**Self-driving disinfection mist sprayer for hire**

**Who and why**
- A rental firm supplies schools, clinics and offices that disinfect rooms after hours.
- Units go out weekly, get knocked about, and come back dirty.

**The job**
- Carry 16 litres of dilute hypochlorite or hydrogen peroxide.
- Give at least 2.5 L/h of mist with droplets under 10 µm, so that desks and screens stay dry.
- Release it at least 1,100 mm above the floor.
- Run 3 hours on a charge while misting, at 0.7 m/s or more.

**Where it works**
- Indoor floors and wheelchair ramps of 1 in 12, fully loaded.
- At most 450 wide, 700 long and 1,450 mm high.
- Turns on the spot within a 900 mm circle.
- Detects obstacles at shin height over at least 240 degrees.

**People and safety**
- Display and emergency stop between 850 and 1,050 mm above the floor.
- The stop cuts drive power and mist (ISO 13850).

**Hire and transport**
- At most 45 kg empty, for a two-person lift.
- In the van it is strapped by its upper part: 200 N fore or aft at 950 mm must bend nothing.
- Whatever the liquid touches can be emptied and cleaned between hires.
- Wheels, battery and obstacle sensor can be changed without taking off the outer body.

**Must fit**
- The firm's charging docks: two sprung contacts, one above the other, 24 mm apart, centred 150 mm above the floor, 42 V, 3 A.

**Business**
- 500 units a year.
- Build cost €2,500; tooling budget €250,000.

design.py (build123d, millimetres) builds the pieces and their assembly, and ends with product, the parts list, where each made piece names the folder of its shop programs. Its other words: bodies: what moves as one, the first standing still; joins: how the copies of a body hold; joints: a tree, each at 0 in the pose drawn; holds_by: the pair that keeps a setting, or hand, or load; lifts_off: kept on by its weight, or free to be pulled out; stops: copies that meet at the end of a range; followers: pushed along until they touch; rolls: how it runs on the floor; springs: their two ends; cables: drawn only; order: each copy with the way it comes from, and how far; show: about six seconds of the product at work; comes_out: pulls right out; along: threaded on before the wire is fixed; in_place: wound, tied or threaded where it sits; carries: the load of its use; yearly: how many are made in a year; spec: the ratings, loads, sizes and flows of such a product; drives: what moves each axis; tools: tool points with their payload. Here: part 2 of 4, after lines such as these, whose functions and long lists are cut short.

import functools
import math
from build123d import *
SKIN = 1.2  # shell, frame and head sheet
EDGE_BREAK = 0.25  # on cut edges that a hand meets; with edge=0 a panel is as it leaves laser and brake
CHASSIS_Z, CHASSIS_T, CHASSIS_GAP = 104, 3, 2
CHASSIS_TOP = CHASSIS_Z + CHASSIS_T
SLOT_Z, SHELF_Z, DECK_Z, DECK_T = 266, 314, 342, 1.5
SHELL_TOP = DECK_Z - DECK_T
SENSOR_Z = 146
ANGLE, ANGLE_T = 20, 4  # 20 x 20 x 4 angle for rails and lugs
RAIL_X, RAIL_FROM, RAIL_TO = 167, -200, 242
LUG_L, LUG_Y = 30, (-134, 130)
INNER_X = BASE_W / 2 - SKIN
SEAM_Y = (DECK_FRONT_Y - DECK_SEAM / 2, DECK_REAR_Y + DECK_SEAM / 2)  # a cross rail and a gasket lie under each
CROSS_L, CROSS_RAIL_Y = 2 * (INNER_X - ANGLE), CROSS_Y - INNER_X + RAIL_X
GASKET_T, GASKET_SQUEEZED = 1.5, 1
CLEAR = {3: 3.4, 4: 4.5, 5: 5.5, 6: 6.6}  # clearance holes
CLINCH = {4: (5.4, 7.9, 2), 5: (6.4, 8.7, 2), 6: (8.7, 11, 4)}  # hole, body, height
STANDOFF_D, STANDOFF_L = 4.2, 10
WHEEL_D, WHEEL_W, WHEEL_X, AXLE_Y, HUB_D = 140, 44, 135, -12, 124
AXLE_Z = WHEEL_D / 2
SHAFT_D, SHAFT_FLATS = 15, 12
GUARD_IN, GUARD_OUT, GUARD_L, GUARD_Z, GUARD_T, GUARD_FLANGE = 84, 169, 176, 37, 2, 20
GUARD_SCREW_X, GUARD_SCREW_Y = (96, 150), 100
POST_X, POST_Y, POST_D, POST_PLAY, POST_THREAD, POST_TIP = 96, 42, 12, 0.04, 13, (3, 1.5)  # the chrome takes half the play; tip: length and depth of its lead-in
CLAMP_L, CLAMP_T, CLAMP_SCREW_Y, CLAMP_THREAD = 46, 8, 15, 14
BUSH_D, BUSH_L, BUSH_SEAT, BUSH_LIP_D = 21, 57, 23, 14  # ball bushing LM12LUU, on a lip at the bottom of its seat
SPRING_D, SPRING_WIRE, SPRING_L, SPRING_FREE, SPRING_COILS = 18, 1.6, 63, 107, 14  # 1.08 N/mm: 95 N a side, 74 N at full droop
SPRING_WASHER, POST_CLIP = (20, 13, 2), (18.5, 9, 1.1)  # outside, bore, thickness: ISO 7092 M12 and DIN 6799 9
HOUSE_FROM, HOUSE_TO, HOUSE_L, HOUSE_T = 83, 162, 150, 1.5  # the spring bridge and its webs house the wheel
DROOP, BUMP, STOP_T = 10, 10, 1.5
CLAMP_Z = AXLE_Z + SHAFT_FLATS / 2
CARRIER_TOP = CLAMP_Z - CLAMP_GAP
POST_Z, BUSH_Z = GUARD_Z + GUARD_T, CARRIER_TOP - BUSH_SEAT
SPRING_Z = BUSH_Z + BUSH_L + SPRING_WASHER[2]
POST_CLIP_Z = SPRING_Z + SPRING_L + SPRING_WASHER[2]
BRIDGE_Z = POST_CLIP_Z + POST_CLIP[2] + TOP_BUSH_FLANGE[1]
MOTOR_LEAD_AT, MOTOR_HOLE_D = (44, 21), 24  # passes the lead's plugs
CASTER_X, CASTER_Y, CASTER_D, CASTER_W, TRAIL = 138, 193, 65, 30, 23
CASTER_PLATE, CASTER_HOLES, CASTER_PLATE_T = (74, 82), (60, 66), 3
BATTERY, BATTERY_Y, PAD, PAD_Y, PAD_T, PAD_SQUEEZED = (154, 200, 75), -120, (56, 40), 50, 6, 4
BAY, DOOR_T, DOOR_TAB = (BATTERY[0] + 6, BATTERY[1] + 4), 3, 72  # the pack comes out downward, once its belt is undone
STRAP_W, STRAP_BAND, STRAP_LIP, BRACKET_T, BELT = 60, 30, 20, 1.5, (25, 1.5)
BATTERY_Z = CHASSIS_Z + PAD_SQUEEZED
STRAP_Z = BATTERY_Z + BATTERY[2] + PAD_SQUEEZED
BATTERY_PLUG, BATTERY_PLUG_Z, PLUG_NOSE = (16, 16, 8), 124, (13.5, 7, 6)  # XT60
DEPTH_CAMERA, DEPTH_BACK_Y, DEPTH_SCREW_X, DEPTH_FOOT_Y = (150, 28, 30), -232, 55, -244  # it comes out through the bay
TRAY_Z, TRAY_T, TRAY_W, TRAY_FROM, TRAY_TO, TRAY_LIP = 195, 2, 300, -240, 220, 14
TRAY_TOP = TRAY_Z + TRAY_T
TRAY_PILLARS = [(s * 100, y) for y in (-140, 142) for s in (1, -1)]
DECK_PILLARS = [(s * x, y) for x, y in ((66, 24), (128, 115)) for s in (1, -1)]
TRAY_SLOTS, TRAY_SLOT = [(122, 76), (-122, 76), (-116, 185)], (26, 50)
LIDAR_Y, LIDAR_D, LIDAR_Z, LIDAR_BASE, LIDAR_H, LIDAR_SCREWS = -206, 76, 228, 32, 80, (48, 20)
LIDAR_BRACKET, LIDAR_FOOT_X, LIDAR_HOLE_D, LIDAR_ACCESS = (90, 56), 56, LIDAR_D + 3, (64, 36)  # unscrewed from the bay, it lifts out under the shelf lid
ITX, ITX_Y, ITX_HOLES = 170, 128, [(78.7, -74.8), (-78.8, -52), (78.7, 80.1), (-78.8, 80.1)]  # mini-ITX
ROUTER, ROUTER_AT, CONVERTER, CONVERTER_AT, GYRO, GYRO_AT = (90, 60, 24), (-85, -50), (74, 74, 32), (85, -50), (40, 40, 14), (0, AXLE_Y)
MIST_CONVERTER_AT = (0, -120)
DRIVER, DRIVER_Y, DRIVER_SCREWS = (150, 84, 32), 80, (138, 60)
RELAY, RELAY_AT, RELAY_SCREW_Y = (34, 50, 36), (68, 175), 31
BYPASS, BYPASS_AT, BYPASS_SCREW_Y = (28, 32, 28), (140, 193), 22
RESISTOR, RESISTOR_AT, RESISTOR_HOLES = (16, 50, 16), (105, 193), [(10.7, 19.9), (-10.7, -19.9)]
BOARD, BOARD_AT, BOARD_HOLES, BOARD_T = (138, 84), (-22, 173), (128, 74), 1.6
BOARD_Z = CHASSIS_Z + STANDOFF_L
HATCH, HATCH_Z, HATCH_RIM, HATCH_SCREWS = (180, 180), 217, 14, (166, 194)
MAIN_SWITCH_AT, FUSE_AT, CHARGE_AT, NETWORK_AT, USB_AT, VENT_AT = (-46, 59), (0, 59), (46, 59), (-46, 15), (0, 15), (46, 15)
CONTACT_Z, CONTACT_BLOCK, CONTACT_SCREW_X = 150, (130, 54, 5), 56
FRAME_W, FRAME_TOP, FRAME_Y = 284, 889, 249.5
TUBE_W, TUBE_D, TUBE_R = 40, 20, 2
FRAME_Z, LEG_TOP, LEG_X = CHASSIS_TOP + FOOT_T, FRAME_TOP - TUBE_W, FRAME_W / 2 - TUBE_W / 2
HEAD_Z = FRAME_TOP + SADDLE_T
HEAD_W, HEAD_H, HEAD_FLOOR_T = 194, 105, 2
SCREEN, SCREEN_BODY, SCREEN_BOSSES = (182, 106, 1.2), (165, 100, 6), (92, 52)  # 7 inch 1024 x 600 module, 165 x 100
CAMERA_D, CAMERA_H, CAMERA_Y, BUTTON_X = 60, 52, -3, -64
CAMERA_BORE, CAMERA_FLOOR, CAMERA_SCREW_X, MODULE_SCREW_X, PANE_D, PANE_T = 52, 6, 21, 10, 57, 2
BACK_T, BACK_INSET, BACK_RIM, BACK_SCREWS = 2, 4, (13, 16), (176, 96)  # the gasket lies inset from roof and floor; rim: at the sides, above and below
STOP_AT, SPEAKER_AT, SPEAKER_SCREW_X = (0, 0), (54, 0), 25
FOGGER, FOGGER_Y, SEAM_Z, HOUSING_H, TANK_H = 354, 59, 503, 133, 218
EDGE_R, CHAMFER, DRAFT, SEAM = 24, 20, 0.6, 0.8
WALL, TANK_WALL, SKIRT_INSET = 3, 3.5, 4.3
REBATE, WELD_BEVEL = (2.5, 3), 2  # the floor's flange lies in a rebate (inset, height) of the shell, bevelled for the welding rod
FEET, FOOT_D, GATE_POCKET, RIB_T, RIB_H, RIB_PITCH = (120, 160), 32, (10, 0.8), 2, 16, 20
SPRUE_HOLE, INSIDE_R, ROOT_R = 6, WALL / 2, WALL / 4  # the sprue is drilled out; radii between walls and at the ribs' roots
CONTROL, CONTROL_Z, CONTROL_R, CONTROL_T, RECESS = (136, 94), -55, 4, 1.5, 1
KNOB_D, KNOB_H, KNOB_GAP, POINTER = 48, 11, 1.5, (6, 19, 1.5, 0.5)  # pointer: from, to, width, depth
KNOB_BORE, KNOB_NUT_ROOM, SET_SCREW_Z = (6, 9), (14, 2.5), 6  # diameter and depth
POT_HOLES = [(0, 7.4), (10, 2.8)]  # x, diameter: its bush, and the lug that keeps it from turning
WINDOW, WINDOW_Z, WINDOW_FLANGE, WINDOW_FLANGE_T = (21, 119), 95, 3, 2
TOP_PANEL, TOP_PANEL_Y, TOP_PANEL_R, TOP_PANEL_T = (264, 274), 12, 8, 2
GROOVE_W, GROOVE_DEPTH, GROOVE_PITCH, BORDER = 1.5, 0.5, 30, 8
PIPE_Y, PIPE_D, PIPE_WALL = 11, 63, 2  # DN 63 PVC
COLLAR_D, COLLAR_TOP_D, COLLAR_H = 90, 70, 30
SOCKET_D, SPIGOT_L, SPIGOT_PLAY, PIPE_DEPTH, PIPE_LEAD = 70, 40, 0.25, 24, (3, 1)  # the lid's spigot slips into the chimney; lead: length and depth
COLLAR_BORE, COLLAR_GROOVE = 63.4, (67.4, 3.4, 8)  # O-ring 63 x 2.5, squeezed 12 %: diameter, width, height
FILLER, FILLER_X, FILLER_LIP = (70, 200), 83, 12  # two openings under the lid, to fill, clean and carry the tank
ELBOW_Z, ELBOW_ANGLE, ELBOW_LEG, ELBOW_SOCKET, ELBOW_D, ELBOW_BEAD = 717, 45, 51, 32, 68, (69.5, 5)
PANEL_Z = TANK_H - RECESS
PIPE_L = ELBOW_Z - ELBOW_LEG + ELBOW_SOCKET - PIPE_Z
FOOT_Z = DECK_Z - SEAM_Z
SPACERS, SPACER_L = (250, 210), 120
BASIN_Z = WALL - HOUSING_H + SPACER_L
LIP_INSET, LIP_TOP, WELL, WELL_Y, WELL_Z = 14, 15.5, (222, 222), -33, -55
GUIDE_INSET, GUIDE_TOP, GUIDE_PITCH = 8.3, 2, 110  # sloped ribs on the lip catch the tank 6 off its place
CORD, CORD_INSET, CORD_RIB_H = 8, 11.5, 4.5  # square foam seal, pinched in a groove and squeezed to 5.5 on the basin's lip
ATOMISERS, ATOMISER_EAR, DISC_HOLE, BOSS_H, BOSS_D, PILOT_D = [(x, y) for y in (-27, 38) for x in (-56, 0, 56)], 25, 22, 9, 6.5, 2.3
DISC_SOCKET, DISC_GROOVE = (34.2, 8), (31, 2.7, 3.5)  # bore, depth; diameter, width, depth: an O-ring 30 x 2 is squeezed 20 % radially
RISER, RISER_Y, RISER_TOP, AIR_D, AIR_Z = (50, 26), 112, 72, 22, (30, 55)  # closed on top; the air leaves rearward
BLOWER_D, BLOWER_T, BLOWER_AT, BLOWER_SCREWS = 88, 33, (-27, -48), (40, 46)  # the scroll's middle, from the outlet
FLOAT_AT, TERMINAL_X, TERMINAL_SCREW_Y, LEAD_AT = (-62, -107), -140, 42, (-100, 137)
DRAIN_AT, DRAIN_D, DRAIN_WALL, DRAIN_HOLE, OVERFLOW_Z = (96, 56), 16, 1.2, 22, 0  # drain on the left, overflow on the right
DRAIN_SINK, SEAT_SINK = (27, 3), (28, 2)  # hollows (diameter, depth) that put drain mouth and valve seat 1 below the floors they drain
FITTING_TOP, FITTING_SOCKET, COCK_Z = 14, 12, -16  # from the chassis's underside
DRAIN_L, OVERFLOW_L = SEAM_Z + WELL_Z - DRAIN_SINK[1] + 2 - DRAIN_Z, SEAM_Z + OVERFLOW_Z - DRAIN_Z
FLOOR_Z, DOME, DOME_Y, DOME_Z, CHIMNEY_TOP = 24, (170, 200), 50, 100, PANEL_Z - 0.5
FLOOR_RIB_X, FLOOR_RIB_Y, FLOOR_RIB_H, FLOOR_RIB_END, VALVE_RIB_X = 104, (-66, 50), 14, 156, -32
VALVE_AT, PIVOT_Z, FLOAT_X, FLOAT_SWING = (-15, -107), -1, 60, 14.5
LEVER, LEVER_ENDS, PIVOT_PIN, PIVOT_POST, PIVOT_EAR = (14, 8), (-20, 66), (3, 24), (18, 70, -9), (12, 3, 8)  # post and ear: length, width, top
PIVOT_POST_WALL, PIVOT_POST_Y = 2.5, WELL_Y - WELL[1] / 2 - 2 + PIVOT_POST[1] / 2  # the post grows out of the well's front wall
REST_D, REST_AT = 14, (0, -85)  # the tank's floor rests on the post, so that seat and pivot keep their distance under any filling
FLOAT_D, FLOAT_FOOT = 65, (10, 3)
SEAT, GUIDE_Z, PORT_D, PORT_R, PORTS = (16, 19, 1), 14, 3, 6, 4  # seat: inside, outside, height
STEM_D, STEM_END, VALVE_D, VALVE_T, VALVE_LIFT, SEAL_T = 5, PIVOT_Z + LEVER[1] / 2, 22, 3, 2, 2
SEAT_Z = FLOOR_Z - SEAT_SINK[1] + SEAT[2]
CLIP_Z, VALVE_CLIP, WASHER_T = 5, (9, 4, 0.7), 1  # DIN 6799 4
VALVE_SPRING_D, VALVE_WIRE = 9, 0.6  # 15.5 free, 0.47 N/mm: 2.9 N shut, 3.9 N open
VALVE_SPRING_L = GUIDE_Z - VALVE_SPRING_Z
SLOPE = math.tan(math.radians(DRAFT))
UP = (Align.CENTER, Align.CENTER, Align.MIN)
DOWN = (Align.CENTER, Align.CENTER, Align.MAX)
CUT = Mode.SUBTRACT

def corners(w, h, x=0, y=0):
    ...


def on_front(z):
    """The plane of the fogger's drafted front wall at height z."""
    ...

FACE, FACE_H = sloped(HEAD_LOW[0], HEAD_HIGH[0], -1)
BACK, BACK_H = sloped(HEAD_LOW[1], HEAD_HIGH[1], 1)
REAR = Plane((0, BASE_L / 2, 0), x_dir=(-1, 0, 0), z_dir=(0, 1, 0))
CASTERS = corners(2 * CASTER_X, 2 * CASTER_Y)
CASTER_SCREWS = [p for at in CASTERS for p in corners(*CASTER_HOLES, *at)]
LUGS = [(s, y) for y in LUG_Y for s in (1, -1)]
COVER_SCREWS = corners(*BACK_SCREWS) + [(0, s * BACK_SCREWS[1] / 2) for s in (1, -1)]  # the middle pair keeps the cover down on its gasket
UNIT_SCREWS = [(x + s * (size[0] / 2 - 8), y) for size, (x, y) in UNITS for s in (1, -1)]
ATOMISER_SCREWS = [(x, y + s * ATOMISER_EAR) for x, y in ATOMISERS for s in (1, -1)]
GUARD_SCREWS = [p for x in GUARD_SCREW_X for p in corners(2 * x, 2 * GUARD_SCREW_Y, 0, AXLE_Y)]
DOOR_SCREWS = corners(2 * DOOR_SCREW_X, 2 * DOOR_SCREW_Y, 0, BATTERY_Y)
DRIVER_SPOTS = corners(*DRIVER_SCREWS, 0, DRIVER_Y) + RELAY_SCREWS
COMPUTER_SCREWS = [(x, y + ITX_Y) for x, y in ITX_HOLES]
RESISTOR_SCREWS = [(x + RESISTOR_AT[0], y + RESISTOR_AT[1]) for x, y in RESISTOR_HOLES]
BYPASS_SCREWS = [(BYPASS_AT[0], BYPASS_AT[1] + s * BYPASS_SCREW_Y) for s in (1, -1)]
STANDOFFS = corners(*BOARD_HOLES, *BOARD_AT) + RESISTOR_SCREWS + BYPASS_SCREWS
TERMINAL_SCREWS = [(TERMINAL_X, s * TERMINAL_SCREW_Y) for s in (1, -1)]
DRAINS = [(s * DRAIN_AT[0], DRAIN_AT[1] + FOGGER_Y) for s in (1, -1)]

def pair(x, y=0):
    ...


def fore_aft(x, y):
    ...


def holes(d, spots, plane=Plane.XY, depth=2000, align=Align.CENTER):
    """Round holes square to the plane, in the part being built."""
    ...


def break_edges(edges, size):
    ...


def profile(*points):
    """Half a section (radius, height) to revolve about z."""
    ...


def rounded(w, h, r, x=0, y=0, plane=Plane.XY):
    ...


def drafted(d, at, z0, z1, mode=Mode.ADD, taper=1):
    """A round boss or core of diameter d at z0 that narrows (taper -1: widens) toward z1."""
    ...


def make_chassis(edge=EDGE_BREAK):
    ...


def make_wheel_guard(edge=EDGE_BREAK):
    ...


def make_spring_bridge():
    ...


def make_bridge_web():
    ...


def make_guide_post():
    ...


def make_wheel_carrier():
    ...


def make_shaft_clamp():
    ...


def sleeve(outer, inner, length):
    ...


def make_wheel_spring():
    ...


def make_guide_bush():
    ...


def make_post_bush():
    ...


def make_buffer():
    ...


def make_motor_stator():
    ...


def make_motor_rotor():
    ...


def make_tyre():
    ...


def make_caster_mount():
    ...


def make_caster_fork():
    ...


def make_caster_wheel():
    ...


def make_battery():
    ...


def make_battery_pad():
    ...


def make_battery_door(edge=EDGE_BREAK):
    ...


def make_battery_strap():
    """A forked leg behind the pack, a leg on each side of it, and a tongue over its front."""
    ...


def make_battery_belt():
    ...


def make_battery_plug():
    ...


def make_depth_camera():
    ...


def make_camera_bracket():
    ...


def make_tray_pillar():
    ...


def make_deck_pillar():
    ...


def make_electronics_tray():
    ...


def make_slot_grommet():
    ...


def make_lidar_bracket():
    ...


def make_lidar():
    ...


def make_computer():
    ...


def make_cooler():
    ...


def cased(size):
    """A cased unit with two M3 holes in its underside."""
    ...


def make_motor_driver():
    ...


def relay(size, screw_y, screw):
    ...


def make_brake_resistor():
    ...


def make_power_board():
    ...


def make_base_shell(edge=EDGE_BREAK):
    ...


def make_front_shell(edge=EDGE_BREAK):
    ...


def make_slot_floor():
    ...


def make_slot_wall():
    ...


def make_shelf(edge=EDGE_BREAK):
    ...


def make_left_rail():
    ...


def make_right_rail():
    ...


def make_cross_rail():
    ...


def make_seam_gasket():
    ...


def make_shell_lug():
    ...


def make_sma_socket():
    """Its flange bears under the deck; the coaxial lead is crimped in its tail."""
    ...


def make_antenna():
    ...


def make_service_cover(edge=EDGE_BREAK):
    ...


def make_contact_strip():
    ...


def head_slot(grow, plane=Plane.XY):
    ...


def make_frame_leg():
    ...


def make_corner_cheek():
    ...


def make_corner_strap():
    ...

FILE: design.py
def back_frame(t, screw, rise=0):
    w, h = HEAD_W - 2 * SKIN, BACK_H - 2 * BACK_INSET
    with BuildPart() as part:
        extrude(rounded(w, h + rise, 1, 0, rise / 2), t)
        extrude(rounded(w - 2 * BACK_RIM[0], h - 2 * BACK_RIM[1], 8), t, mode=CUT)
        holes(screw, COVER_SCREWS)
    return part.part


def make_head_back():
    """It rises to the hood's roof, and is welded tight along roof and sides; the gap above the floor drains the head."""
    return back_frame(BACK_T, CLINCH[4][0], BACK_INSET - SKIN)


def make_head_gasket():
    return back_frame(GASKET_T, 10.4)


def make_head_cover(edge=EDGE_BREAK):
    with BuildPart() as part:
        extrude(rounded(HEAD_W, BACK_H - 2, 1.5), SKIN)
        with Locations(SPEAKER_AT), HexLocations(3, 5, 4):
            Cylinder(1.5, 10, mode=CUT)
        break_edges(part.edges().filter_by(Plane.XY), edge)
        holes(CLEAR[4], COVER_SCREWS)
        holes(22.3, [STOP_AT])
        holes(CLEAR[3], [(SPEAKER_AT[0], SPEAKER_AT[1] + s * SPEAKER_SCREW_X) for s in (1, -1)])
    return part.part


def make_screen():
    with BuildPart() as part:
        extrude(rounded(*SCREEN[:2], 2), SCREEN[2])
        Box(*SCREEN_BODY, align=DOWN)
        with Locations((0, 0, -SCREEN_BODY[2])), Locations(*corners(*SCREEN_BOSSES)):
            Cylinder(3, 5, align=DOWN)
        holes(3, corners(*SCREEN_BOSSES), Plane.XY.offset(-SCREEN_BODY[2] - 5), 14)
    return part.part


def make_interface_board():
    with BuildPart() as part:
        Box(SCREEN_BOSSES[0] + 8, SCREEN_BOSSES[1] + 8, BOARD_T, align=DOWN)
        with Locations((0, 0, -BOARD_T)):
            Box(70, 36, 6, align=DOWN)
        holes(CLEAR[3], corners(*SCREEN_BOSSES))
    return part.part


def make_speaker():
    with BuildPart() as part:
        revolve(profile((0, -4), (16, -1), (16, 0), (20, 0), (20, -5), (12, -10), (12, -18), (0, -18)), Axis.Z)
        with Locations((0, SPEAKER_SCREW_X - 1.5), (0, 1.5 - SPEAKER_SCREW_X)):
            Box(8, 11, 5, align=DOWN)
        holes(3, [(0, SPEAKER_SCREW_X), (0, -SPEAKER_SCREW_X)])
    return part.part


def make_camera_tube():
    r, seat = CAMERA_D / 2, CAMERA_H - PANE_T
    with BuildPart() as part:
        revolve(profile((6, 0), (r, 0), (r, CAMERA_H), (PANE_D / 2, CAMERA_H), (PANE_D / 2, seat), (CAMERA_BORE / 2, seat), (CAMERA_BORE / 2, CAMERA_FLOOR), (6, CAMERA_FLOOR)), Axis.Z)
        holes(4, pair(CAMERA_SCREW_X))
        holes(CLEAR[3], [(0, MODULE_SCREW_X), (0, -MODULE_SCREW_X)])
    return part.part


def make_camera_window():
    with BuildPart() as part:
        Cylinder(PANE_D / 2 - 0.2, PANE_T, align=UP)
    return part.part


def make_camera():
    with BuildPart() as part:
        revolve(profile((0, 0), (16, 0), (16, 22), (8, 22), (8, 34), (10, 36), (10, 42), (0, 42)), Axis.Z)
        holes(3, [(0, MODULE_SCREW_X), (0, -MODULE_SCREW_X)], depth=16)
    return part.part


def panel_part(d, front, length=26):
    """A switch or socket with a threaded barrel; front is its outline outside the panel."""
    with BuildPart() as part:
        revolve(profile((0, -length), (d / 2 - 1.5, -length), (d / 2 - 1.5, -12), (d / 2, -12), (d / 2, 0), *front), Axis.Z)
    return part.part


# ======== Fogger

@functools.cache
def fogger_body(way, inset=0.0):
    """The outside of the housing (way -1) or the tank (way 1), or what lies inset within it."""
    side, height = FOGGER - 2 * inset, (TANK_H if way > 0 else HOUSING_H) - inset
    with BuildPart() as part:
        with BuildSketch():
            Rectangle(side, side)
        with BuildSketch(Plane.XY.offset(way * height)):
            Rectangle(side - 2 * height * SLOPE, side - 2 * height * SLOPE)
        loft(ruled=True)
        fillet(part.edges().filter_by(Axis.X).group_by(Axis.Z)[-1 if way > 0 else 0], EDGE_R - inset)
        flanks = part.faces().sort_by(Axis.X)
        chamfer([e for f in (flanks[0], flanks[-1]) for e in f.edges() if abs(e.center().Z) > 1], CHAMFER - inset * (2 - math.sqrt(2)))
    return part.part


def plan(inset, z):
    """The fogger's outline at height z, inset from its outside."""
    half, c = FOGGER / 2 - inset, CHAMFER - inset * (2 - math.sqrt(2))
    return Face(Wire.make_polygon([(x, y, z) for x, y in ((half, c - half), (half, half - c), (half - c, half), (c - half, half), (-half, half - c), (-half, c - half), (c - half, -half), (half - c, -half))]))


def screw_boss(at, z, way):
    drafted(BOSS_D, at, z, z + way * BOSS_H)
    drafted(PILOT_D, at, z + way * BOSS_H, z + way * 0.5, CUT, 0.5)


def rib_section(height, plane):
    """A drafted rib that stands on the plane's x axis, with rounded roots."""
    with BuildSketch(plane, mode=Mode.PRIVATE) as section:
        side = [(RIB_T, -1), (RIB_T, 0), (RIB_T / 2, 0), (RIB_T / 2 - height * SLOPE, height)]
        Polygon(*side, *[(-u, v) for u, v in side[::-1]], align=None)
        fillet(section.vertices().filter_by_position(Axis.Y, 0, 0).sort_by(Axis.X)[1:3], ROOT_R)
    return section.sketch


def rings(part, z):
    """The part's circular edges at height z."""
    return part.edges().filter_by(GeomType.CIRCLE).filter_by(lambda e: e.is_closed).filter_by_position(Axis.Z, z - 0.01, z + 0.01)


def make_moulded_housing():
    floor = WALL - HOUSING_H
    with BuildPart() as part:
        add(fogger_body(-1))
        chamfer(part.faces().sort_by(Axis.Z)[-1].edges(), SEAM)
        with BuildPart(mode=CUT) as room:
            add(fogger_body(-1, WALL))
            fillet([e for e in room.edges() if e.center().Z < -1 and abs(e.center().X) > FOGGER / 4], 2 * INSIDE_R)  # both edges of each chamfer
        for at in [*corners(*FEET), (0, 0)]:
            drafted(FOOT_D, at, floor - 1, FOOT_Z, taper=3)
            if at != (0, 0):
                drafted(FOOT_D - 0.6, at, floor - 1, floor + RIB_H)  # carries the ribs past the foot
        fillet([e for z in (-HOUSING_H, floor) for e in rings(part, z)], INSIDE_R)
        with BuildPart(mode=Mode.PRIVATE) as ribs:
            for s, u in corners(2, RIB_PITCH):
                extrude(rib_section(RIB_H - 1, Plane.YZ.shift_origin((0, s * FEET[1] / 2 + u, floor))), FOGGER / 2, both=True)
                extrude(rib_section(RIB_H - 2, Plane.XZ.shift_origin((s * FEET[0] / 2 + u, 0, floor))), FOGGER / 2, both=True)
            add(fogger_body(-1, WALL / 2), mode=Mode.INTERSECT)
        add(ribs.part)
        for at in [*corners(*FEET), (0, 0)]:
            drafted(FOOT_D - 2 * WALL + 1, at, floor + RIB_H, FOOT_Z + WALL, CUT, 3)
        fillet(rings(part, FOOT_Z + WALL), INSIDE_R)
        drafted(GATE_POCKET[0], (0, 0), FOOT_Z, FOOT_Z + GATE_POCKET[1], CUT, 10)  # keeps the drill's burr off the deck
        holes(CLEAR[5], corners(*FEET) + corners(*SPACERS))
        holes(DRAIN_D + 3, pair(*DRAIN_AT))
        with BuildSketch(Plane.XY.offset(floor)):  # air inlet
            with Locations((0, 42), (0, -120)), GridLocations(12, 0, 7, 1):
                SlotOverall(44, 5, rotation=90)
            with Locations(LEAD_AT):
                Circle(13)
        extrude(amount=-WALL, mode=CUT)
        extrude(rounded(CONTROL[0] + 0.6, CONTROL[1] + 0.6, CONTROL_R + 0.3, plane=on_front(CONTROL_Z)), -RECESS, mode=CUT)
        for x, d in POT_HOLES:
            holes(d, [(x, 0)], on_front(CONTROL_Z), 4 * WALL)
    return part.part


def make_fogger_housing():
    with BuildPart() as part:
        add(make_moulded_housing())
        holes(SPRUE_HOLE, [(0, 0)])
    return part.part


def make_control_panel():
    with BuildPart() as part:
        extrude(rounded(*CONTROL, CONTROL_R), CONTROL_T)
        holes(POT_HOLES[0][1], [(0, 0)])
    return part.part


def make_knob():
    with BuildPart() as part:
        Cylinder(KNOB_D / 2, KNOB_H, align=UP)
        chamfer(part.edges().sort_by(Axis.Z)[-1], 2)
        for d, depth in (KNOB_BORE, KNOB_NUT_ROOM):
            holes(d, [(0, 0)], depth=depth, align=UP)
        holes(4, [(0, SET_SCREW_Z)], Plane.XZ, KNOB_D, UP)  # set screw
        holes(4.5, [(0, SET_SCREW_Z, 13)], Plane.XZ, KNOB_D, UP)
        with BuildSketch(Plane.XY.offset(KNOB_H)):
            with Locations((0, -(POINTER[0] + POINTER[1]) / 2)):
                SlotCenterToCenter(POINTER[1] - POINTER[0], POINTER[2], rotation=90)
        extrude(amount=-POINTER[3], mode=CUT)
    return part.part


def sector(r, start, angle, z0, z1):
    revolve(profile((r[0], z0), (r[1], z0), (r[1], z1), (r[0], z1)).rotate(Axis.Z, start), Axis.Z, angle)


def make_potentiometer():
    with BuildPart() as part:
        revolve(profile((0, -13), (12, -13), (12, 0), (3.5, 0), (3.5, 6), (3.02, 6), (3.02, -3), (10.5, -3), (10.5, -9), (0, -9)), Axis.Z)
        sector((6, 11), 20, 40, -9, -3)  # end stop
        with Locations((POT_HOLES[1][0], 0)):
            Cylinder(1.25, 1.8, align=UP)
    return part.part


def make_pot_shaft():
    with BuildPart() as part:
        revolve(profile((0, -8.9), (5, -8.9), (5, -3.1), (2.98, -3.1), (2.98, 13), (0, 13)), Axis.Z)
        sector((4, 10), 0, 20, -8, -4)  # wiper
        with Locations((0, -3.5, 7)):
            Box(8, 4, 10, align=UP, mode=CUT)
    return part.part


def tapered(size, grow, y, z0, z1, mode=Mode.ADD, x=0, r=12):
    """A round-cornered block, grown all round, that narrows from z0 toward z1."""
    base = Plane((x, y, z0), x_dir=(1, 0, 0), z_dir=(0, 0, z1 - z0))
    extrude(rounded(size[0] + 2 * grow, size[1] + 2 * grow, r + grow, plane=base), abs(z1 - z0), taper=DRAFT, mode=mode)


def air_holes():
    return [p for z in AIR_Z for p in pair(RISER[0] / 4, z)]


def make_moulded_basin():
    top, under, half, y = BASIN_Z + WALL, WELL_Z - WALL, FOGGER / 2, VALVE_AT[1]
    with BuildPart() as part:
        extrude(plan(WALL + 1, BASIN_Z), WALL)
        extrude(plan(LIP_INSET, top), LIP_TOP - top, taper=1)
        extrude(-plan(LIP_INSET + WALL, LIP_TOP), LIP_TOP - top, taper=1, mode=CUT)
        with BuildPart(mode=Mode.PRIVATE) as guide:
            with BuildSketch(Plane.XY.offset(top)):
                with Locations((half - LIP_INSET - 1, 0)):
                    Rectangle(LIP_INSET + 1 - GUIDE_INSET, RIB_T + 0.4, align=(Align.MIN, Align.CENTER))
            extrude(amount=LIP_TOP - top, taper=DRAFT)
            slope = [(half - LIP_INSET - 0.2, LIP_TOP), (half - GUIDE_INSET, GUIDE_TOP), (half, GUIDE_TOP), (half, LIP_TOP)]
            extrude(profile(*slope), RIB_T, both=True, mode=CUT)
        with PolarLocations(0, 4), GridLocations(0, GUIDE_PITCH, 1, 3):
            add(guide.part)
        tapered(WELL, WALL, WELL_Y, BASIN_Z, under)
        tapered(WELL, 0, WELL_Y, top, WELL_Z, CUT)
        tapered(RISER, WALL, RISER_Y, BASIN_Z + 1, RISER_TOP, r=2)
        tapered(RISER, 0, RISER_Y, BASIN_Z, RISER_TOP - WALL, CUT, r=2)
        tapered(PIVOT_POST[:2], 0, PIVOT_POST_Y, WELL_Z, PIVOT_POST[2], r=1.5)  # carries the float's lever and the tank's floor
        drafted(REST_D, REST_AT, PIVOT_POST[2], FLOOR_Z - WALL)
        tapered(PIVOT_POST[:2], -PIVOT_POST_WALL, PIVOT_POST_Y, under, PIVOT_POST[2] - WALL, CUT, r=4)
        drafted(REST_D - 2 * PIVOT_POST_WALL, REST_AT, PIVOT_POST[2] - WALL, FLOOR_Z - 2 * WALL, CUT)
        for s in (1, -1):
            tapered(PIVOT_EAR[:2], 0, y + s * (LEVER[0] / 2 + 1 + PIVOT_EAR[1] / 2), PIVOT_POST[2], PIVOT_EAR[2], r=0.8)
        with BuildSketch(Plane.XZ.offset(-y)):
            r = PIVOT_PIN[0] / 2 + 0.15
            with Locations((0, PIVOT_Z + 0.15)):
                Circle(r)
            Polygon((r, PIVOT_Z + 0.15), (r + 0.5, PIVOT_EAR[2]), (-r - 0.5, PIVOT_EAR[2]), (-r, PIVOT_Z + 0.15), align=None)
        extrude(amount=PIVOT_PIN[1] / 2, both=True, mode=CUT)
        bore, depth = DISC_SOCKET
        for at in ATOMISERS:
            drafted(bore + 2 * WALL, at, under, under - depth)
        holes(bore, ATOMISERS, Plane.XY.offset(under), depth, DOWN)
        with Locations(*[(*at, under - depth) for at in ATOMISERS]):
            Cone(bore / 2 + 0.7, bore / 2, 1.5, align=UP, mode=CUT)
        for at in ATOMISER_SCREWS:
            screw_boss(at, under, -1)
        for at in corners(*BLOWER_SCREWS, 0, RISER_Y) + TERMINAL_SCREWS:
            screw_boss(at, BASIN_Z, -1)
        sink, deep = DRAIN_SINK
        drafted(sink + 2 * WALL, DRAIN_AT, under, under - deep)
        drafted(sink, DRAIN_AT, WELL_Z, WELL_Z - deep, CUT)
        holes(DISC_HOLE, ATOMISERS)
        holes(DRAIN_HOLE, pair(*DRAIN_AT))
        holes(8.4, [FLOAT_AT])
        holes(CLEAR[5], corners(*SPACERS))
    return part.part


def make_basin():
    with BuildPart() as part:
        add(make_moulded_basin())
        holes(AIR_D, air_holes(), Plane.XZ.offset(-RISER_Y), RISER[1], DOWN)
    return part.part


def make_atomiser():
    with BuildPart() as part:
        r, (d, w, z) = DISC_SOCKET[0] / 2 - 0.1, DISC_GROOVE
        revolve(profile((0, -3), (10, -3), (10, -0.3), (r - 0.5, -0.3), (r, -0.8), (r, w / 2 - z), (d / 2, w / 2 - z), (d / 2, -w / 2 - z), (r, -w / 2 - z), (r, -BOSS_H), (0, -BOSS_H)), Axis.Z)
        extrude(rounded(38, 2 * ATOMISER_EAR + 10, 5, plane=Plane.XY.offset(-BOSS_H)), -2)
        with Locations((0, 0, -BOSS_H - 2)):
            Box(38, 36, 28, align=DOWN)  # oscillator and heat sink
        with Locations((0, 0, -BOSS_H - 16)), GridLocations(6, 0, 6, 1):
            Box(4, 36, 14, align=DOWN, mode=CUT)
        holes(3.2, [(0, ATOMISER_EAR), (0, -ATOMISER_EAR)])
    return part.part


def make_blower():
    """It hangs by its outlet, which reaches up into the riser; its inlet faces the atomisers' heat sinks."""
    (x, z), (w, t) = BLOWER_AT, (v - 0.8 for v in RISER)
    middle = Plane((x, 0, z), x_dir=(1, 0, 0), z_dir=(0, -1, 0))
    with BuildPart() as part:
        with Locations(middle):
            Cylinder(BLOWER_D / 2, BLOWER_T)
        Box(RISER[0], BLOWER_T, -z, align=DOWN)
        extrude(rounded(RISER[0], BLOWER_SCREWS[1] + 10, 4), -2)
        extrude(rounded(w, t, 2), BOSS_H + 6)
        with Locations(middle):
            Cylinder(BLOWER_D / 2 - 2, BLOWER_T - 4, mode=CUT)
        extrude(rounded(w - 3, t - 3, 1, plane=Plane.XY.offset(z + 2)), 80, mode=CUT)
        holes(60, [(0, 0)], middle, BLOWER_T, UP)
        with Locations(middle.offset(2 - BLOWER_T / 2)):
            Cylinder(17, 18, align=UP)  # motor hub
            with PolarLocations(33, 16):
                Box(9, 1, 26, align=UP)
        holes(3.2, corners(*BLOWER_SCREWS))
    return part.part


def make_drain_pipe():
    return sleeve(DRAIN_D, DRAIN_D - 2 * DRAIN_WALL, DRAIN_L)


def make_overflow_pipe():
    return sleeve(DRAIN_D, DRAIN_D - 2 * DRAIN_WALL, OVERFLOW_L)


def bulkhead(bore, *outside):
    """A fitting under the chassis: an M22 barrel with a socket for the pipe, and its outline below."""
    socket, floor = DRAIN_D / 2 + 0.05, FITTING_TOP - FITTING_SOCKET
    revolve(profile((bore / 2, floor), (socket, floor), (socket, FITTING_TOP - 1), (socket + 1, FITTING_TOP), (11, FITTING_TOP), (11, 0), (14, 0), (14, -3), *outside, (bore / 2, outside[-1][1])), Axis.Z)


def make_overflow_outlet():
    with BuildPart() as part:
        bulkhead(13, (8, -3), (8, -20))
    return part.part


def make_drain_cock():
    with BuildPart() as part:
        bulkhead(9, (13, -3), (13, -29), (6, -29), (6, -38), (7, -38), (5.5, -46))
        holes(16, [(0, COCK_Z, -9)], Plane.YZ, 30, UP)
    return part.part


def make_drain_cock_handle():
    """Along z, the plug's axis; shut."""
    with BuildPart() as part:
        revolve(profile((0, -8.97), (7.97, -8.97), (7.97, 14), (0, 14)), Axis.Z)
        extrude(rounded(26, 8, 3, plane=Plane.XY.offset(14)), 10)
        holes(9, [(0, 0)], Plane.YZ)
    return part.part


def make_float_switch():
    with BuildPart() as part:
        revolve(profile((0, -14), (4, -14), (4, 1.6), (8, 1.6), (8, 5), (4, 5), (4, 20), (12, 20), (12, 38), (4, 38), (4, 44), (0, 44)), Axis.Z)
    return part.part


def make_terminal_block():
    with BuildPart() as part:
        Box(24, 2 * TERMINAL_SCREW_Y - 12, 16, align=DOWN)
        Box(12, 2 * TERMINAL_SCREW_Y + 10, 2, align=DOWN)
        holes(3.2, fore_aft(0, TERMINAL_SCREW_Y))
    return part.part


def make_tank_shell():
    with BuildPart() as part:
        add(fogger_body(1))
        chamfer(part.faces().sort_by(Axis.Z)[0].edges(), SEAM)
        add(fogger_body(1, TANK_WALL), mode=CUT)
        extrude(plan(REBATE[0], 0), REBATE[1], mode=CUT)
        for x, y in pair(FILLER_X, TOP_PANEL_Y):
            tapered(FILLER, WALL, y, PANEL_Z, PANEL_Z - FILLER_LIP, x=x)
            tapered(FILLER, 0, y, TANK_H, PANEL_Z - FILLER_LIP, CUT, x)
        extrude(rounded(TOP_PANEL[0] + 0.6, TOP_PANEL[1] + 0.6, TOP_PANEL_R + 0.3, 0, TOP_PANEL_Y, Plane.XY.offset(PANEL_Z)), 2 * RECESS, mode=CUT)
        holes(SOCKET_D + 2 * WALL, [(0, PIPE_Y)])  # steadies the chimney, above the liquid
        with BuildSketch(on_front(WINDOW_Z)):
            SlotOverall(WINDOW[1], WINDOW[0], rotation=90)
        extrude(amount=2 * TANK_WALL, both=True, mode=CUT)
    return part.part


def make_level_window():
    with BuildPart() as part:
        with BuildSketch(Plane.XY.offset(-TANK_WALL)):
            SlotOverall(WINDOW[1] - 0.3, WINDOW[0] - 0.3, rotation=90)
        extrude(amount=TANK_WALL, taper=1)
        with BuildSketch(Plane.XY.offset(-TANK_WALL)):
            SlotOverall(WINDOW[1] + 2 * WINDOW_FLANGE, WINDOW[0] + 2 * WINDOW_FLANGE, rotation=90)
        extrude(amount=-WINDOW_FLANGE_T)
        with BuildSketch(Plane.XY.offset(-TANK_WALL - WINDOW_FLANGE_T)):
            SlotOverall(WINDOW[1] - 4, WINDOW[0] - 4, rotation=90)
        extrude(amount=TANK_WALL, taper=2, mode=CUT)
    return part.part


def make_tank_floor():
    under, socket, chimney = FLOOR_Z - WALL, CHIMNEY_TOP - SPIGOT_L, (0, PIPE_Y)
    with BuildPart() as part:
        extrude(plan(REBATE[0] + 0.1, 0), REBATE[1])
        chamfer(part.faces().sort_by(Axis.Z)[0].edges(), WELD_BEVEL)
        extrude(plan(SKIRT_INSET, REBATE[1]), FLOOR_Z - REBATE[1], taper=1)
        extrude(plan(SKIRT_INSET + WALL, 0), under, taper=1, mode=CUT)
        for inset in (CORD_INSET - RIB_T, CORD_INSET + CORD):  # the seal's groove
            with BuildPart():
                extrude(-plan(inset, under), CORD_RIB_H, taper=1)
                extrude(plan(inset + RIB_T, under - CORD_RIB_H), CORD_RIB_H, taper=1, mode=CUT)
        for x, y in pair(FLOOR_RIB_X):
            tapered((RIB_T, 2 * FLOOR_RIB_END), 0, y, under, under - FLOOR_RIB_H, x=x, r=0.5)
        for y in FLOOR_RIB_Y:
            tapered((2 * FLOOR_RIB_END, RIB_T), 0, y, under, under - FLOOR_RIB_H, r=0.5)
        tapered((RIB_T, FLOOR_RIB_END + FLOOR_RIB_Y[0]), 0, (FLOOR_RIB_Y[0] - FLOOR_RIB_END) / 2, under, under - FLOOR_RIB_H, x=VALVE_RIB_X, r=0.5)
        tapered(DOME, WALL, DOME_Y, FLOOR_Z, DOME_Z)  # mist chamber
        tapered(DOME, WALL, DOME_Y, under, 0)
        drafted(SOCKET_D + 2 * WALL - 0.6, chimney, CHIMNEY_TOP, DOME_Z, taper=-1)
        tapered(DOME, 0.3, DOME_Y, 0, DOME_Z - WALL, CUT)
        drafted(SOCKET_D, chimney, CHIMNEY_TOP, socket, CUT)
        drafted(SOCKET_D - 2 * SPIGOT_L * SLOPE, chimney, socket, DOME_Z - WALL, CUT, -1)
        sink, low = SEAT_SINK[0], FLOOR_Z - SEAT_SINK[1]
        drafted(sink + 2 * WALL, VALVE_AT, under, low - WALL)
        drafted(sink, VALVE_AT, FLOOR_Z, low, CUT)
        drafted(SEAT[1], VALVE_AT, under, GUIDE_Z)  # the valve's guide and seat
        drafted(SEAT[1], VALVE_AT, low, SEAT_Z)
        drafted(SEAT[0], VALVE_AT, SEAT_Z, low, CUT)
        holes(STEM_D + 0.3, [VALVE_AT])
        with Locations(VALVE_AT), PolarLocations(PORT_R, PORTS):
            Cylinder(PORT_D / 2, SEAT_Z, align=UP, mode=CUT)
    return part.part


def make_tank_seal():
    with BuildPart() as part:
        extrude(plan(CORD_INSET, 0), CORD)
        extrude(plan(CORD_INSET + CORD, 0), CORD, mode=CUT)
    return part.part


def make_float_lever():
    with BuildPart() as part:
        with Locations((sum(LEVER_ENDS) / 2, 0)):
            Box(LEVER_ENDS[1] - LEVER_ENDS[0], *LEVER)
        holes(PIVOT_PIN[0] - 0.05, [(0, 0)], Plane.XZ)
        holes(3.2, [(FLOAT_X, 0)])
    return part.part


def make_float():
    """Solid, so that it can't flood: 140 g out of the liquid, of which the valve takes 75. Its foot is the lever's stop."""
    r, (foot, high), bottom = FLOAT_D / 2, FLOAT_FOOT, WELL_Z - PIVOT_Z + LEVER[1] / 2
    with BuildPart() as part:
        revolve(profile((0, bottom), (foot / 2, bottom), (foot / 2, bottom + high), (r - 1, bottom + high), (r, bottom + high + 1), (r, 0), (0, 0)), Axis.Z)
        holes(PILOT_D, [(0, 0)], depth=11, align=DOWN)
    return part.part


def make_valve_stem():
    r, head, groove = STEM_D / 2, SEAT_Z + VALVE_LIFT + SEAL_T, VALVE_CLIP[1] / 2
    with BuildPart() as part:
        revolve(profile((0, STEM_END), (r - 0.5, STEM_END), (r, STEM_END + 0.5), (r, CLIP_Z), (groove, CLIP_Z), (groove, CLIP_Z + 0.8), (r, CLIP_Z + 0.8), (r, head),
                        (VALVE_D / 2, head), (VALVE_D / 2, head + VALVE_T), (0, head + VALVE_T)), Axis.Z)
    return part.part

def make_valve_seal():
    return sleeve(VALVE_D, STEM_D - 0.3, SEAL_T)


def make_valve_spring():
    return sleeve(VALVE_SPRING_D, VALVE_SPRING_D - 2 * VALVE_WIRE, VALVE_SPRING_L)


def panel_grooves():
    """Ends of the top panel's diagonal grooves."""
    w, h = (v / 2 - BORDER for v in TOP_PANEL)
    sums = [(k + 0.5) * GROOVE_PITCH * math.sqrt(2) for k in range(-6, 6)]
    return [((max(-w, s - h), s - max(-w, s - h)), (min(w, s + h), s - min(w, s + h))) for s in sums]


def make_top_panel():
    with BuildPart() as part:
        extrude(rounded(*TOP_PANEL, TOP_PANEL_R), TOP_PANEL_T)
        with BuildSketch(Plane.XY.offset(TOP_PANEL_T)):
            RectangleRounded(*(v - 2 * BORDER + GROOVE_W for v in TOP_PANEL), 2 + GROOVE_W / 2)
            RectangleRounded(*(v - 2 * BORDER - GROOVE_W for v in TOP_PANEL), 2 - GROOVE_W / 2, mode=CUT)
            for (x0, y0), (x1, y1) in panel_grooves():
                with Locations(((x0 + x1) / 2, (y0 + y1) / 2)):
                    Rectangle(math.hypot(x1 - x0, y1 - y0), GROOVE_W, rotation=-45)
        extrude(amount=-GROOVE_DEPTH, mode=CUT)
        holes(SOCKET_D, [(0, PIPE_Y - TOP_PANEL_Y)])
    return part.part


def collar_outline():
    """The collar's spigot and cone, from the spigot's end; the spigot follows the chimney's draft."""
    top = SOCKET_D / 2 - SPIGOT_PLAY
    end = top - SPIGOT_L * SLOPE
    return [(end - 2, -SPIGOT_L), (end, 4 - SPIGOT_L), (top, 0), (COLLAR_D / 2, 0), (COLLAR_D / 2, 1), (COLLAR_TOP_D / 2, COLLAR_H)]


def make_collar():
    bore, way, (d, w, z) = COLLAR_BORE / 2, PIPE_D / 2 - PIPE_WALL, COLLAR_GROOVE
    with BuildPart() as part:
        revolve(profile(*collar_outline(), (bore + 0.8, COLLAR_H), (bore, COLLAR_H - 0.8), (bore, z + w / 2), (d / 2, z + w / 2), (d / 2, z - w / 2), (bore, z - w / 2),
                        (bore, -PIPE_DEPTH), (way, -PIPE_DEPTH), (way, -SPIGOT_L)), Axis.Z)
    return part.part


def make_pipe():
    with BuildPart() as part:
        add(sleeve(PIPE_D, PIPE_D - 2 * PIPE_WALL, PIPE_L))
        revolve(profile((PIPE_D / 2 - PIPE_LEAD[1], 0), (PIPE_D / 2, 0), (PIPE_D / 2, PIPE_LEAD[0])), Axis.Z, mode=CUT)  # lead-in for the seal
    return part.part


def make_elbow():
    run = ELBOW_LEG - ELBOW_SOCKET
    radius = run / math.tan(math.radians(ELBOW_ANGLE / 2))
    with BuildPart() as part:
        with BuildSketch(Plane.XY.offset(-run)):
            Circle(ELBOW_D / 2 - 1)
            Circle(PIPE_D / 2 - PIPE_WALL, mode=CUT)
        revolve(axis=Axis((0, -radius, -run), (1, 0, 0)), revolution_arc=ELBOW_ANGLE)
        sockets = [Rot(turn, 0, 0) * Pos(0, 0, run) for turn in (180, ELBOW_ANGLE)]
        with Locations(*sockets):
            Cylinder(ELBOW_D / 2, ELBOW_SOCKET, align=UP)
        with Locations((0, 0, -ELBOW_LEG)):
            Cylinder(ELBOW_BEAD[0] / 2, ELBOW_BEAD[1], align=UP)
        with Locations(*sockets):
            Cylinder(PIPE_D / 2 + 0.05, ELBOW_SOCKET, align=UP, mode=CUT)
    return part.part


# ======== Standard parts

@functools.cache
def screw(kind, d, length):
    """ISO 7380 button head, ISO 4762 cap head, ISO 7045 pan head or a tapping screw."""
    head, high = {"button": {4: (7.6, 2.2), 5: (9.5, 2.75), 6: (10.5, 3.3)}, "cap": {6: (10, 6)}, "pan": {3: (5.6, 2.4), 2.9: (5.5, 2.4)}}[kind][d]
    crown = {"button": [(head / 2, high * 0.2), (head * 0.4, high * 0.7), (head * 0.27, high)], "cap": [(head / 2, high)], "pan": [(head / 2, high / 2), (head * 0.3, high)]}[kind]
    with BuildPart() as part:
        revolve(profile((0, -length), (d * 0.38, -length), (d / 2, d * 0.12 - length), (d / 2, 0), (head / 2, 0), *crown, (0, high)), Axis.Z)
        with BuildSketch(Plane.XY.offset(high)):
            RegularPolygon(d * (0.42 if kind == "cap" else 0.31), 4 if kind == "pan" else 6, major_radius=False)
        extrude(amount=-high * 0.55, mode=CUT)
    return part.part


@functools.cache
def clinch_nut(d):
    hole, body, high = CLINCH[d]
    with BuildPart() as part:
        revolve(profile((d / 2, -0.9), (hole / 2, -0.9), (hole / 2, 0), (body / 2, 0), (body / 2, high), (d / 2, high)), Axis.Z)
    return part.part


@functools.cache
def nut(d, flats, high):
    with BuildPart() as part:
        with BuildSketch():
            RegularPolygon(flats / 2, 6, major_radius=False)
            Circle(d / 2, mode=CUT)
        extrude(amount=high)
    return part.part


def make_lock_nut():  # ISO 7040 M5
    with BuildPart() as part:
        add(nut(5, 8, 4.7))
        revolve(profile((2.5, 4.7), (3.75, 4.7), (3.2, 6.2), (2.5, 6.2)), Axis.Z)
    return part.part


def make_set_screw():
    with BuildPart() as part:
        revolve(profile((0, -10), (1.55, -10), (2, -9.5), (2, 0), (0, 0)), Axis.Z)
        with BuildSketch():
            RegularPolygon(1, 6, major_radius=False)
        extrude(amount=-3.9, mode=CUT)
    return part.part


def make_spacer():
    with BuildPart() as part:
        with BuildSketch():
            RegularPolygon(5, 6, major_radius=False)
        extrude(amount=SPACER_L)
        Cylinder(2.5, 10, align=DOWN)
        holes(5, [(0, 0, SPACER_L)], depth=24)
    return part.part


def grommet(hole, wall):
    r = hole / 2
    with BuildPart() as part:
        revolve(profile((r - 2, 1.5), (r + 1, 1.5), (r + 2, 0), (r, 0), (r, -wall), (r + 1.2, -wall), (r - 1, -wall - 2), (r - 2, -wall - 2)), Axis.Z)
    return part.part


def pipe_grommet(wall):
    r, bore = DRAIN_HOLE / 2, DRAIN_D / 2 - 0.5
    with BuildPart() as part:
        revolve(profile((bore + 1, 1.5), (r + 2, 1.5), (r + 2, 0), (r, 0), (r, -wall), (r + 1, -wall), (r - 0.5, -wall - 3), (bore + 2, -wall - 3), (bore, -wall), (bore, 0)), Axis.Z)
    return part.part


def make_cable_bush():
    with BuildPart() as part:
        for grow, length in ((1.5, 1.5), (0, -HEAD_FLOOR_T), (-0.3, -9)):
            extrude(head_slot(grow), length)
        extrude(head_slot(-1), 10, both=True, mode=CUT)
    return part.part


def o_ring(bore, cord):
    with BuildPart() as part:
        Torus((bore + cord) / 2, cord / 2)
    return part.part


def dowel(d, length):
    with BuildPart() as part:
        Cylinder(d / 2, length, align=UP)
        chamfer(part.edges().filter_by(GeomType.CIRCLE), d / 10)
    return part.part


def e_clip(outside, groove, t):
    with BuildPart() as part:
        Cylinder(outside / 2, t, align=UP)
        holes(groove, [(0, 0)])
        with Locations((outside / 2, 0)):
            Box(outside, 0.88 * groove, 4, mode=CUT)
    return part.part


# ======== Places

def at(spots, z, frame=Location(), flip=False):
    """Places at these spots and height in a frame; flip turns them over."""
    return [frame * Location((*p, z), (180 * flip, 0, 0)) for p in spots]


SIDES = [Location((0, AXLE_Y, 0), (0, 0, turn)) for turn in (0, 180)]  # left, right
AXLES = [side * Plane((WHEEL_X, 0, AXLE_Z), x_dir=(0, 1, 0), z_dir=(1, 0, 0)).location for side in SIDES]
FORKS = [Location((x, y, 0), (0, 0, 180 * (y > 0))) for x, y in CASTERS]
FRAME_CORNERS = [Location((s * (FRAME_W / 2 - TUBE_W), FRAME_Y, LEG_TOP), (90, 90 - 90 * s, 0)) for s in (1, -1)]
HEAD = Location((0, FRAME_Y, HEAD_Z))
SCREEN_AT = HEAD * FACE.offset(SKIN).location
COVER = HEAD * BACK.offset(GASKET_SQUEEZED).location
CAMERA = HEAD * Location((0, CAMERA_Y, HEAD_H))
SERVICE = REAR.location * Location((0, HATCH_Z, 0))
CONTACTS = REAR.location * Location((0, CONTACT_Z, SKIN))
DEPTH = Location((0, DEPTH_BACK_Y, SENSOR_Z), (90, 0, 0))
FOG = Location((0, FOGGER_Y, SEAM_Z))
CONTROLS = FOG * on_front(CONTROL_Z).location
KNOB = CONTROLS * Location((0, 0, KNOB_GAP))
VALVE = FOG * Location((*VALVE_AT, 0))
PIVOT = FOG * Location((0, VALVE_AT[1], PIVOT_Z))
COCK = Plane((*DRAINS[0], CHASSIS_Z + COCK_Z), x_dir=(0, 1, 0), z_dir=(1, 0, 0)).location
STACK = FOG * Location((0, PIPE_Y, 0))
LEG_FRONTS = [Location((s * LEG_X, FRAME_Y - TUBE_D / 2, 0), (90, 0, 0)) for s in (1, -1)]
CROSS_RAILS = [(CROSS_RAIL_Y, SHELL_TOP), *[(y - ANGLE / 2, SHELL_TOP - GASKET_SQUEEZED) for y in SEAM_Y]]


def both_sides(spots, z, flip=False):
    return [place for side in SIDES for place in at(spots, z, side, flip)]


POSTS = fore_aft(POST_X, POST_Y)

if __name__ == "__main__":
    m3x6, m3x10, tapping = screw("pan", 3, 6), screw("pan", 3, 10), screw("pan", 2.9, 9.5)
    m4x8, m4x10 = screw("button", 4, 8), screw("button", 4, 10)
    m5x8, m5x10, m5x12, washer5 = screw("button", 5, 8), screw("button", 5, 10), screw("button", 5, 12), sleeve(10, 5.3, 1)
    m6x10, m6x12, m6x20 = screw("button", 6, 10), screw("button", 6, 12), screw("cap", 6, 20)
    standoff, nut16, nut22 = sleeve(STANDOFF_D, 3, STANDOFF_L), nut(16, 19, 3), nut(22, 26, 4)
    guard, bridge, post, carrier, clamp = make_wheel_guard(), make_spring_bridge(), make_guide_post(), make_wheel_carrier(), make_shaft_clamp()
    spring, bush, buffer, stop_washer = make_wheel_spring(), make_guide_bush(), make_buffer(), sleeve(22, POST_D, STOP_T)
    spring_washer, post_clip, post_bush, seam_gasket = sleeve(*SPRING_WASHER), e_clip(*POST_CLIP), make_post_bush(), make_seam_gasket()
    stator, rotor, tyre, bearing = make_motor_stator(), make_motor_rotor(), make_tyre(), sleeve(32, SHAFT_D, 9)
    mount, fork, caster_wheel = make_caster_mount(), make_caster_fork(), make_caster_wheel()
    tray_pillar, deck_pillar, lug, strip = make_tray_pillar(), make_deck_pillar(), make_shell_lug(), make_contact_strip()
    web, pad, cross_rail, slot_grommet = make_bridge_web(), make_battery_pad(), make_cross_rail(), make_slot_grommet()
    leg, cheek, strap, sma_socket, antenna = make_frame_leg(), make_corner_cheek(), make_corner_strap(), make_sma_socket(), make_antenna()
    spacer, lock_nut, atomiser, disc_seal = make_spacer(), make_lock_nut(), make_atomiser(), o_ring(30, 2)
    assembly = Compound(children=[
        Location((0, 0, CHASSIS_Z)) * make_chassis(),  # Chassis-1
        *[p * clinch_nut(6) for p in at(CASTER_SCREWS, CHASSIS_TOP)],  # Caster nut
        *[p * standoff for p in at(STANDOFFS, CHASSIS_Z)],  # Chassis standoff
        *[p * clinch_nut(5) for p in at(GUARD_SCREWS, CHASSIS_TOP)],  # Guard nut
        *[p * clinch_nut(5) for p in at(DOOR_SCREWS, CHASSIS_TOP)],  # Door nut
        *[p * clinch_nut(4) for p in at(DRIVER_SPOTS, CHASSIS_Z, flip=True)],  # Chassis nut
        *[p * grommet(MOTOR_HOLE_D, CHASSIS_T) for p in at(pair(*MOTOR_LEAD_AT), CHASSIS_TOP)],  # Motor grommet
        *[p * mount for p in at(CASTERS, CHASSIS_Z)],  # Caster mount
        *[p * fork for p in FORKS],  # Caster fork
        *[p * Location((0, TRAIL, CASTER_D / 2), (0, 90, 0)) * caster_wheel for p in FORKS],  # Caster wheel
        *[p * m6x10 for p in at(CASTER_SCREWS, CHASSIS_Z - CASTER_PLATE_T, flip=True)],  # Caster screw, thread lock
        *[p * guard for p in both_sides([(0, 0)], GUARD_Z)],  # Wheel guard
        *[p * m5x8 for p in both_sides([q for x in GUARD_SCREW_X for q in fore_aft(x, GUARD_SCREW_Y)], CHASSIS_Z - GUARD_T, True)],  # Guard screw, thread lock
        *[p * post for p in both_sides(POSTS, POST_Z)],  # Guide post
        *[p * m6x12 for p in both_sides(POSTS, GUARD_Z, True)],  # Post screw, thread lock
        *[p * stop_washer for p in both_sides(POSTS, POST_Z)],  # Droop washer
        *[p * carrier for p in both_sides([(POST_X, 0)], CARRIER_TOP)],  # Wheel carrier
        *[p * bush for p in both_sides(POSTS, BUSH_Z)],  # Guide bush
        *[p * clamp for p in both_sides([(POST_X, 0)], CLAMP_Z)],  # Shaft clamp
        *[p * m6x20 for p in both_sides(fore_aft(POST_X, CLAMP_SCREW_Y), CLAMP_Z + CLAMP_T)],  # Clamp screw, thread lock
        *[p * spring for p in both_sides(POSTS, SPRING_Z)],  # Wheel spring
        *[p * spring_washer for p in both_sides(POSTS, BUSH_Z + BUSH_L) + both_sides(POSTS, SPRING_Z + SPRING_L)],  # Spring washer
        *[p * post_clip for p in both_sides(POSTS, POST_CLIP_Z)],  # Post clip
        *[p * post_bush for p in both_sides(POSTS, BRIDGE_Z)],  # Post bush
        *[p * buffer for p in both_sides([(POST_X, 0)], CHASSIS_Z)],  # Bump buffer
        *[p * bridge for p in both_sides([(POST_X, 0)], CHASSIS_TOP)],  # Spring bridge
        *[side * Plane((x, 0, CHASSIS_TOP), x_dir=(0, 1, 0), z_dir=(1, 0, 0)).location * web for side in SIDES for x in (HOUSE_FROM - SKIN, HOUSE_TO)],  # Bridge web
        *[p * stator for p in AXLES],  # Hub motor stator
        *[p * rotor for p in AXLES],  # Hub motor rotor
        *[p * Location((0, 0, z)) * bearing for p in AXLES for z in (-21, 10)],  # Hub motor bearing
        *[p * tyre for p in AXLES],  # Tyre
        *[Location((0, BATTERY_Y + s * PAD_Y, z)) * pad for z in (CHASSIS_Z, STRAP_Z - PAD_T) for s in (1, -1)],  # Battery pad
        Location((0, BATTERY_Y, BATTERY_Z)) * make_battery(),  # Battery-1
        Location((0, BATTERY_Y, CHASSIS_TOP)) * make_battery_strap(),  # Battery strap-1
        Location((0, BATTERY_Y, 0)) * make_battery_belt(),  # Battery belt-1
        Location((0, BATTERY_Y + BATTERY[1] / 2, BATTERY_PLUG_Z)) * make_battery_plug(),  # Battery plug-1
        Location((0, BATTERY_Y, CHASSIS_Z - DOOR_T)) * make_battery_door(),  # Battery door-1
        *[p * m5x10 for p in at(DOOR_SCREWS, CHASSIS_Z - DOOR_T, flip=True)],  # Door screw, thread lock
        Location((0, DEPTH_BACK_Y, CHASSIS_TOP)) * make_camera_bracket(),  # Camera bracket-1
        DEPTH * make_depth_camera(),  # Depth camera-1
        *[p * m3x6 for p in at(pair(DEPTH_SCREW_X), -BRACKET_T, DEPTH, True)],  # Depth camera screw
        *[p * clinch_nut(4) for p in at(pair(DEPTH_SCREW_X, DEPTH_FOOT_Y), CHASSIS_TOP + BRACKET_T)],  # Bracket nut
        *[p * m4x8 for p in at(pair(DEPTH_SCREW_X, DEPTH_FOOT_Y), CHASSIS_Z, flip=True)],  # Bracket screw
        Location((0, DRIVER_Y, CHASSIS_TOP)) * make_motor_driver(),  # Motor driver-1
        Location((*RELAY_AT, CHASSIS_TOP)) * relay(RELAY, RELAY_SCREW_Y, 4),  # Relay-1
        Location((*BYPASS_AT, BOARD_Z)) * relay(BYPASS, BYPASS_SCREW_Y, 3),  # Bypass relay-1
        *[p * m3x10 for p in at(BYPASS_SCREWS, BOARD_Z + 3)],  # Bypass screw
        *[p * m4x8 for p in at(DRIVER_SPOTS, CHASSIS_TOP + 3)],  # Driver screw, thread lock
        Location((*RESISTOR_AT, BOARD_Z)) * make_brake_resistor(),  # Brake resistor-1
        *[p * m3x6 for p in at(RESISTOR_SCREWS, BOARD_Z + 2)],  # Resistor screw
        Location((*BOARD_AT, BOARD_Z)) * make_power_board(),  # Power board-1
        *[p * m3x6 for p in at(corners(*BOARD_HOLES, *BOARD_AT), BOARD_Z + BOARD_T)],  # Board screw
        *[p * tray_pillar for p in at(TRAY_PILLARS, CHASSIS_TOP)],  # Tray pillar
        *[p * deck_pillar for p in at(DECK_PILLARS, CHASSIS_TOP)],  # Deck pillar
        *[p * m5x12 for p in at(TRAY_PILLARS + DECK_PILLARS, CHASSIS_Z, flip=True) + at(TRAY_PILLARS, TRAY_TOP) + at(DECK_PILLARS, DECK_Z)],  # Pillar screw
        Location((0, 0, TRAY_Z)) * make_electronics_tray(),  # Electronics tray-1
        *[p * standoff for p in at(COMPUTER_SCREWS, TRAY_Z)],  # Computer standoff
        *[p * clinch_nut(4) for p in at(pair(LIDAR_FOOT_X, LIDAR_Y), TRAY_Z, flip=True)],  # Tray nut
        *[p * slot_grommet for p in at(TRAY_SLOTS, TRAY_TOP)],  # Slot grommet
        Location((0, ITX_Y, TRAY_Z + STANDOFF_L)) * make_computer(),  # Navigation computer-1
        Location((-14, ITX_Y + 14, TRAY_Z + STANDOFF_L + BOARD_T)) * make_cooler(),  # Computer heat sink-1
        *[p * m3x6 for p in at(COMPUTER_SCREWS, TRAY_Z + STANDOFF_L + BOARD_T)],  # Computer screw
        Location((*ROUTER_AT, TRAY_TOP)) * cased(ROUTER),  # Router-1
        Location((*CONVERTER_AT, TRAY_TOP)) * cased(CONVERTER),  # Converter-1
        Location((*MIST_CONVERTER_AT, TRAY_TOP)) * cased(CONVERTER),  # Mist converter-1
        Location((*GYRO_AT, TRAY_TOP)) * cased(GYRO),  # Gyroscope-1
        *[p * m3x6 for p in at(UNIT_SCREWS, TRAY_Z, flip=True)],  # Unit screw
        Location((0, LIDAR_Y, TRAY_TOP)) * make_lidar_bracket(),  # Lidar bracket-1
        Location((0, LIDAR_Y, LIDAR_Z)) * make_lidar(),  # Lidar-1
        *[p * m3x6 for p in at(corners(*LIDAR_SCREWS, 0, LIDAR_Y), LIDAR_Z - BRACKET_T, flip=True)],  # Lidar screw
        *[p * m4x8 for p in at(pair(LIDAR_FOOT_X, LIDAR_Y), TRAY_TOP + BRACKET_T)],  # Lidar bracket screw
        Location((0, 0, CHASSIS_Z)) * make_base_shell(),  # Base shell-1
        Location((0, 0, CHASSIS_Z)) * make_front_shell(),  # Front shell-1
        Location((0, 0, SLOT_Z)) * make_slot_floor(),  # Slot floor-1
        Location((0, 0, SLOT_Z)) * make_slot_wall(),  # Slot wall-1
        Location((0, 0, SHELF_Z)) * make_shelf(),  # Shelf-1
        Location((INNER_X, RAIL_FROM, SHELL_TOP), (0, 180, 0)) * make_left_rail(),  # Left rail-1
        Location((-INNER_X, RAIL_TO, SHELL_TOP), (180, 0, 0)) * make_right_rail(),  # Right rail-1
        *[Plane((-CROSS_L / 2, y, z), x_dir=(0, 1, 0), z_dir=(0, 0, -1)).location * cross_rail for y, z in CROSS_RAILS],  # Cross rail
        *[Location((0, y, SHELL_TOP - GASKET_SQUEEZED)) * seam_gasket for y in SEAM_Y],  # Seam gasket
        *[Location((s * INNER_X, y + s * LUG_L / 2, CHASSIS_TOP), (0, 0, 90 + 90 * s)) * lug for s, y in LUGS],  # Shell lug
        *[p * m4x8 for p in at([(s * RAIL_X, y) for s, y in LUGS], CHASSIS_Z, flip=True)],  # Shell screw
        *[p * clinch_nut(4) for p in at(corners(*HATCH_SCREWS), -SKIN, SERVICE, True)],  # Shell nut
        *[p * clinch_nut(4) for p in at(pair(CONTACT_SCREW_X), -SKIN, CONTACTS, True)],  # Block nut
        SERVICE * make_service_cover(),  # Service cover-1
        *[p * m4x8 for p in at(corners(*HATCH_SCREWS), SKIN, SERVICE)],  # Service screw
        at([MAIN_SWITCH_AT], SKIN, SERVICE)[0] * panel_part(22, [(14, 0), (14, 4), (9, 4), (8, 14), (0, 14)]),  # Main switch-1
        at([NETWORK_AT], SKIN, SERVICE)[0] * panel_part(22, [(14, 0), (14, 3), (8, 3), (8, -10), (0, -10)]),  # Network socket-1
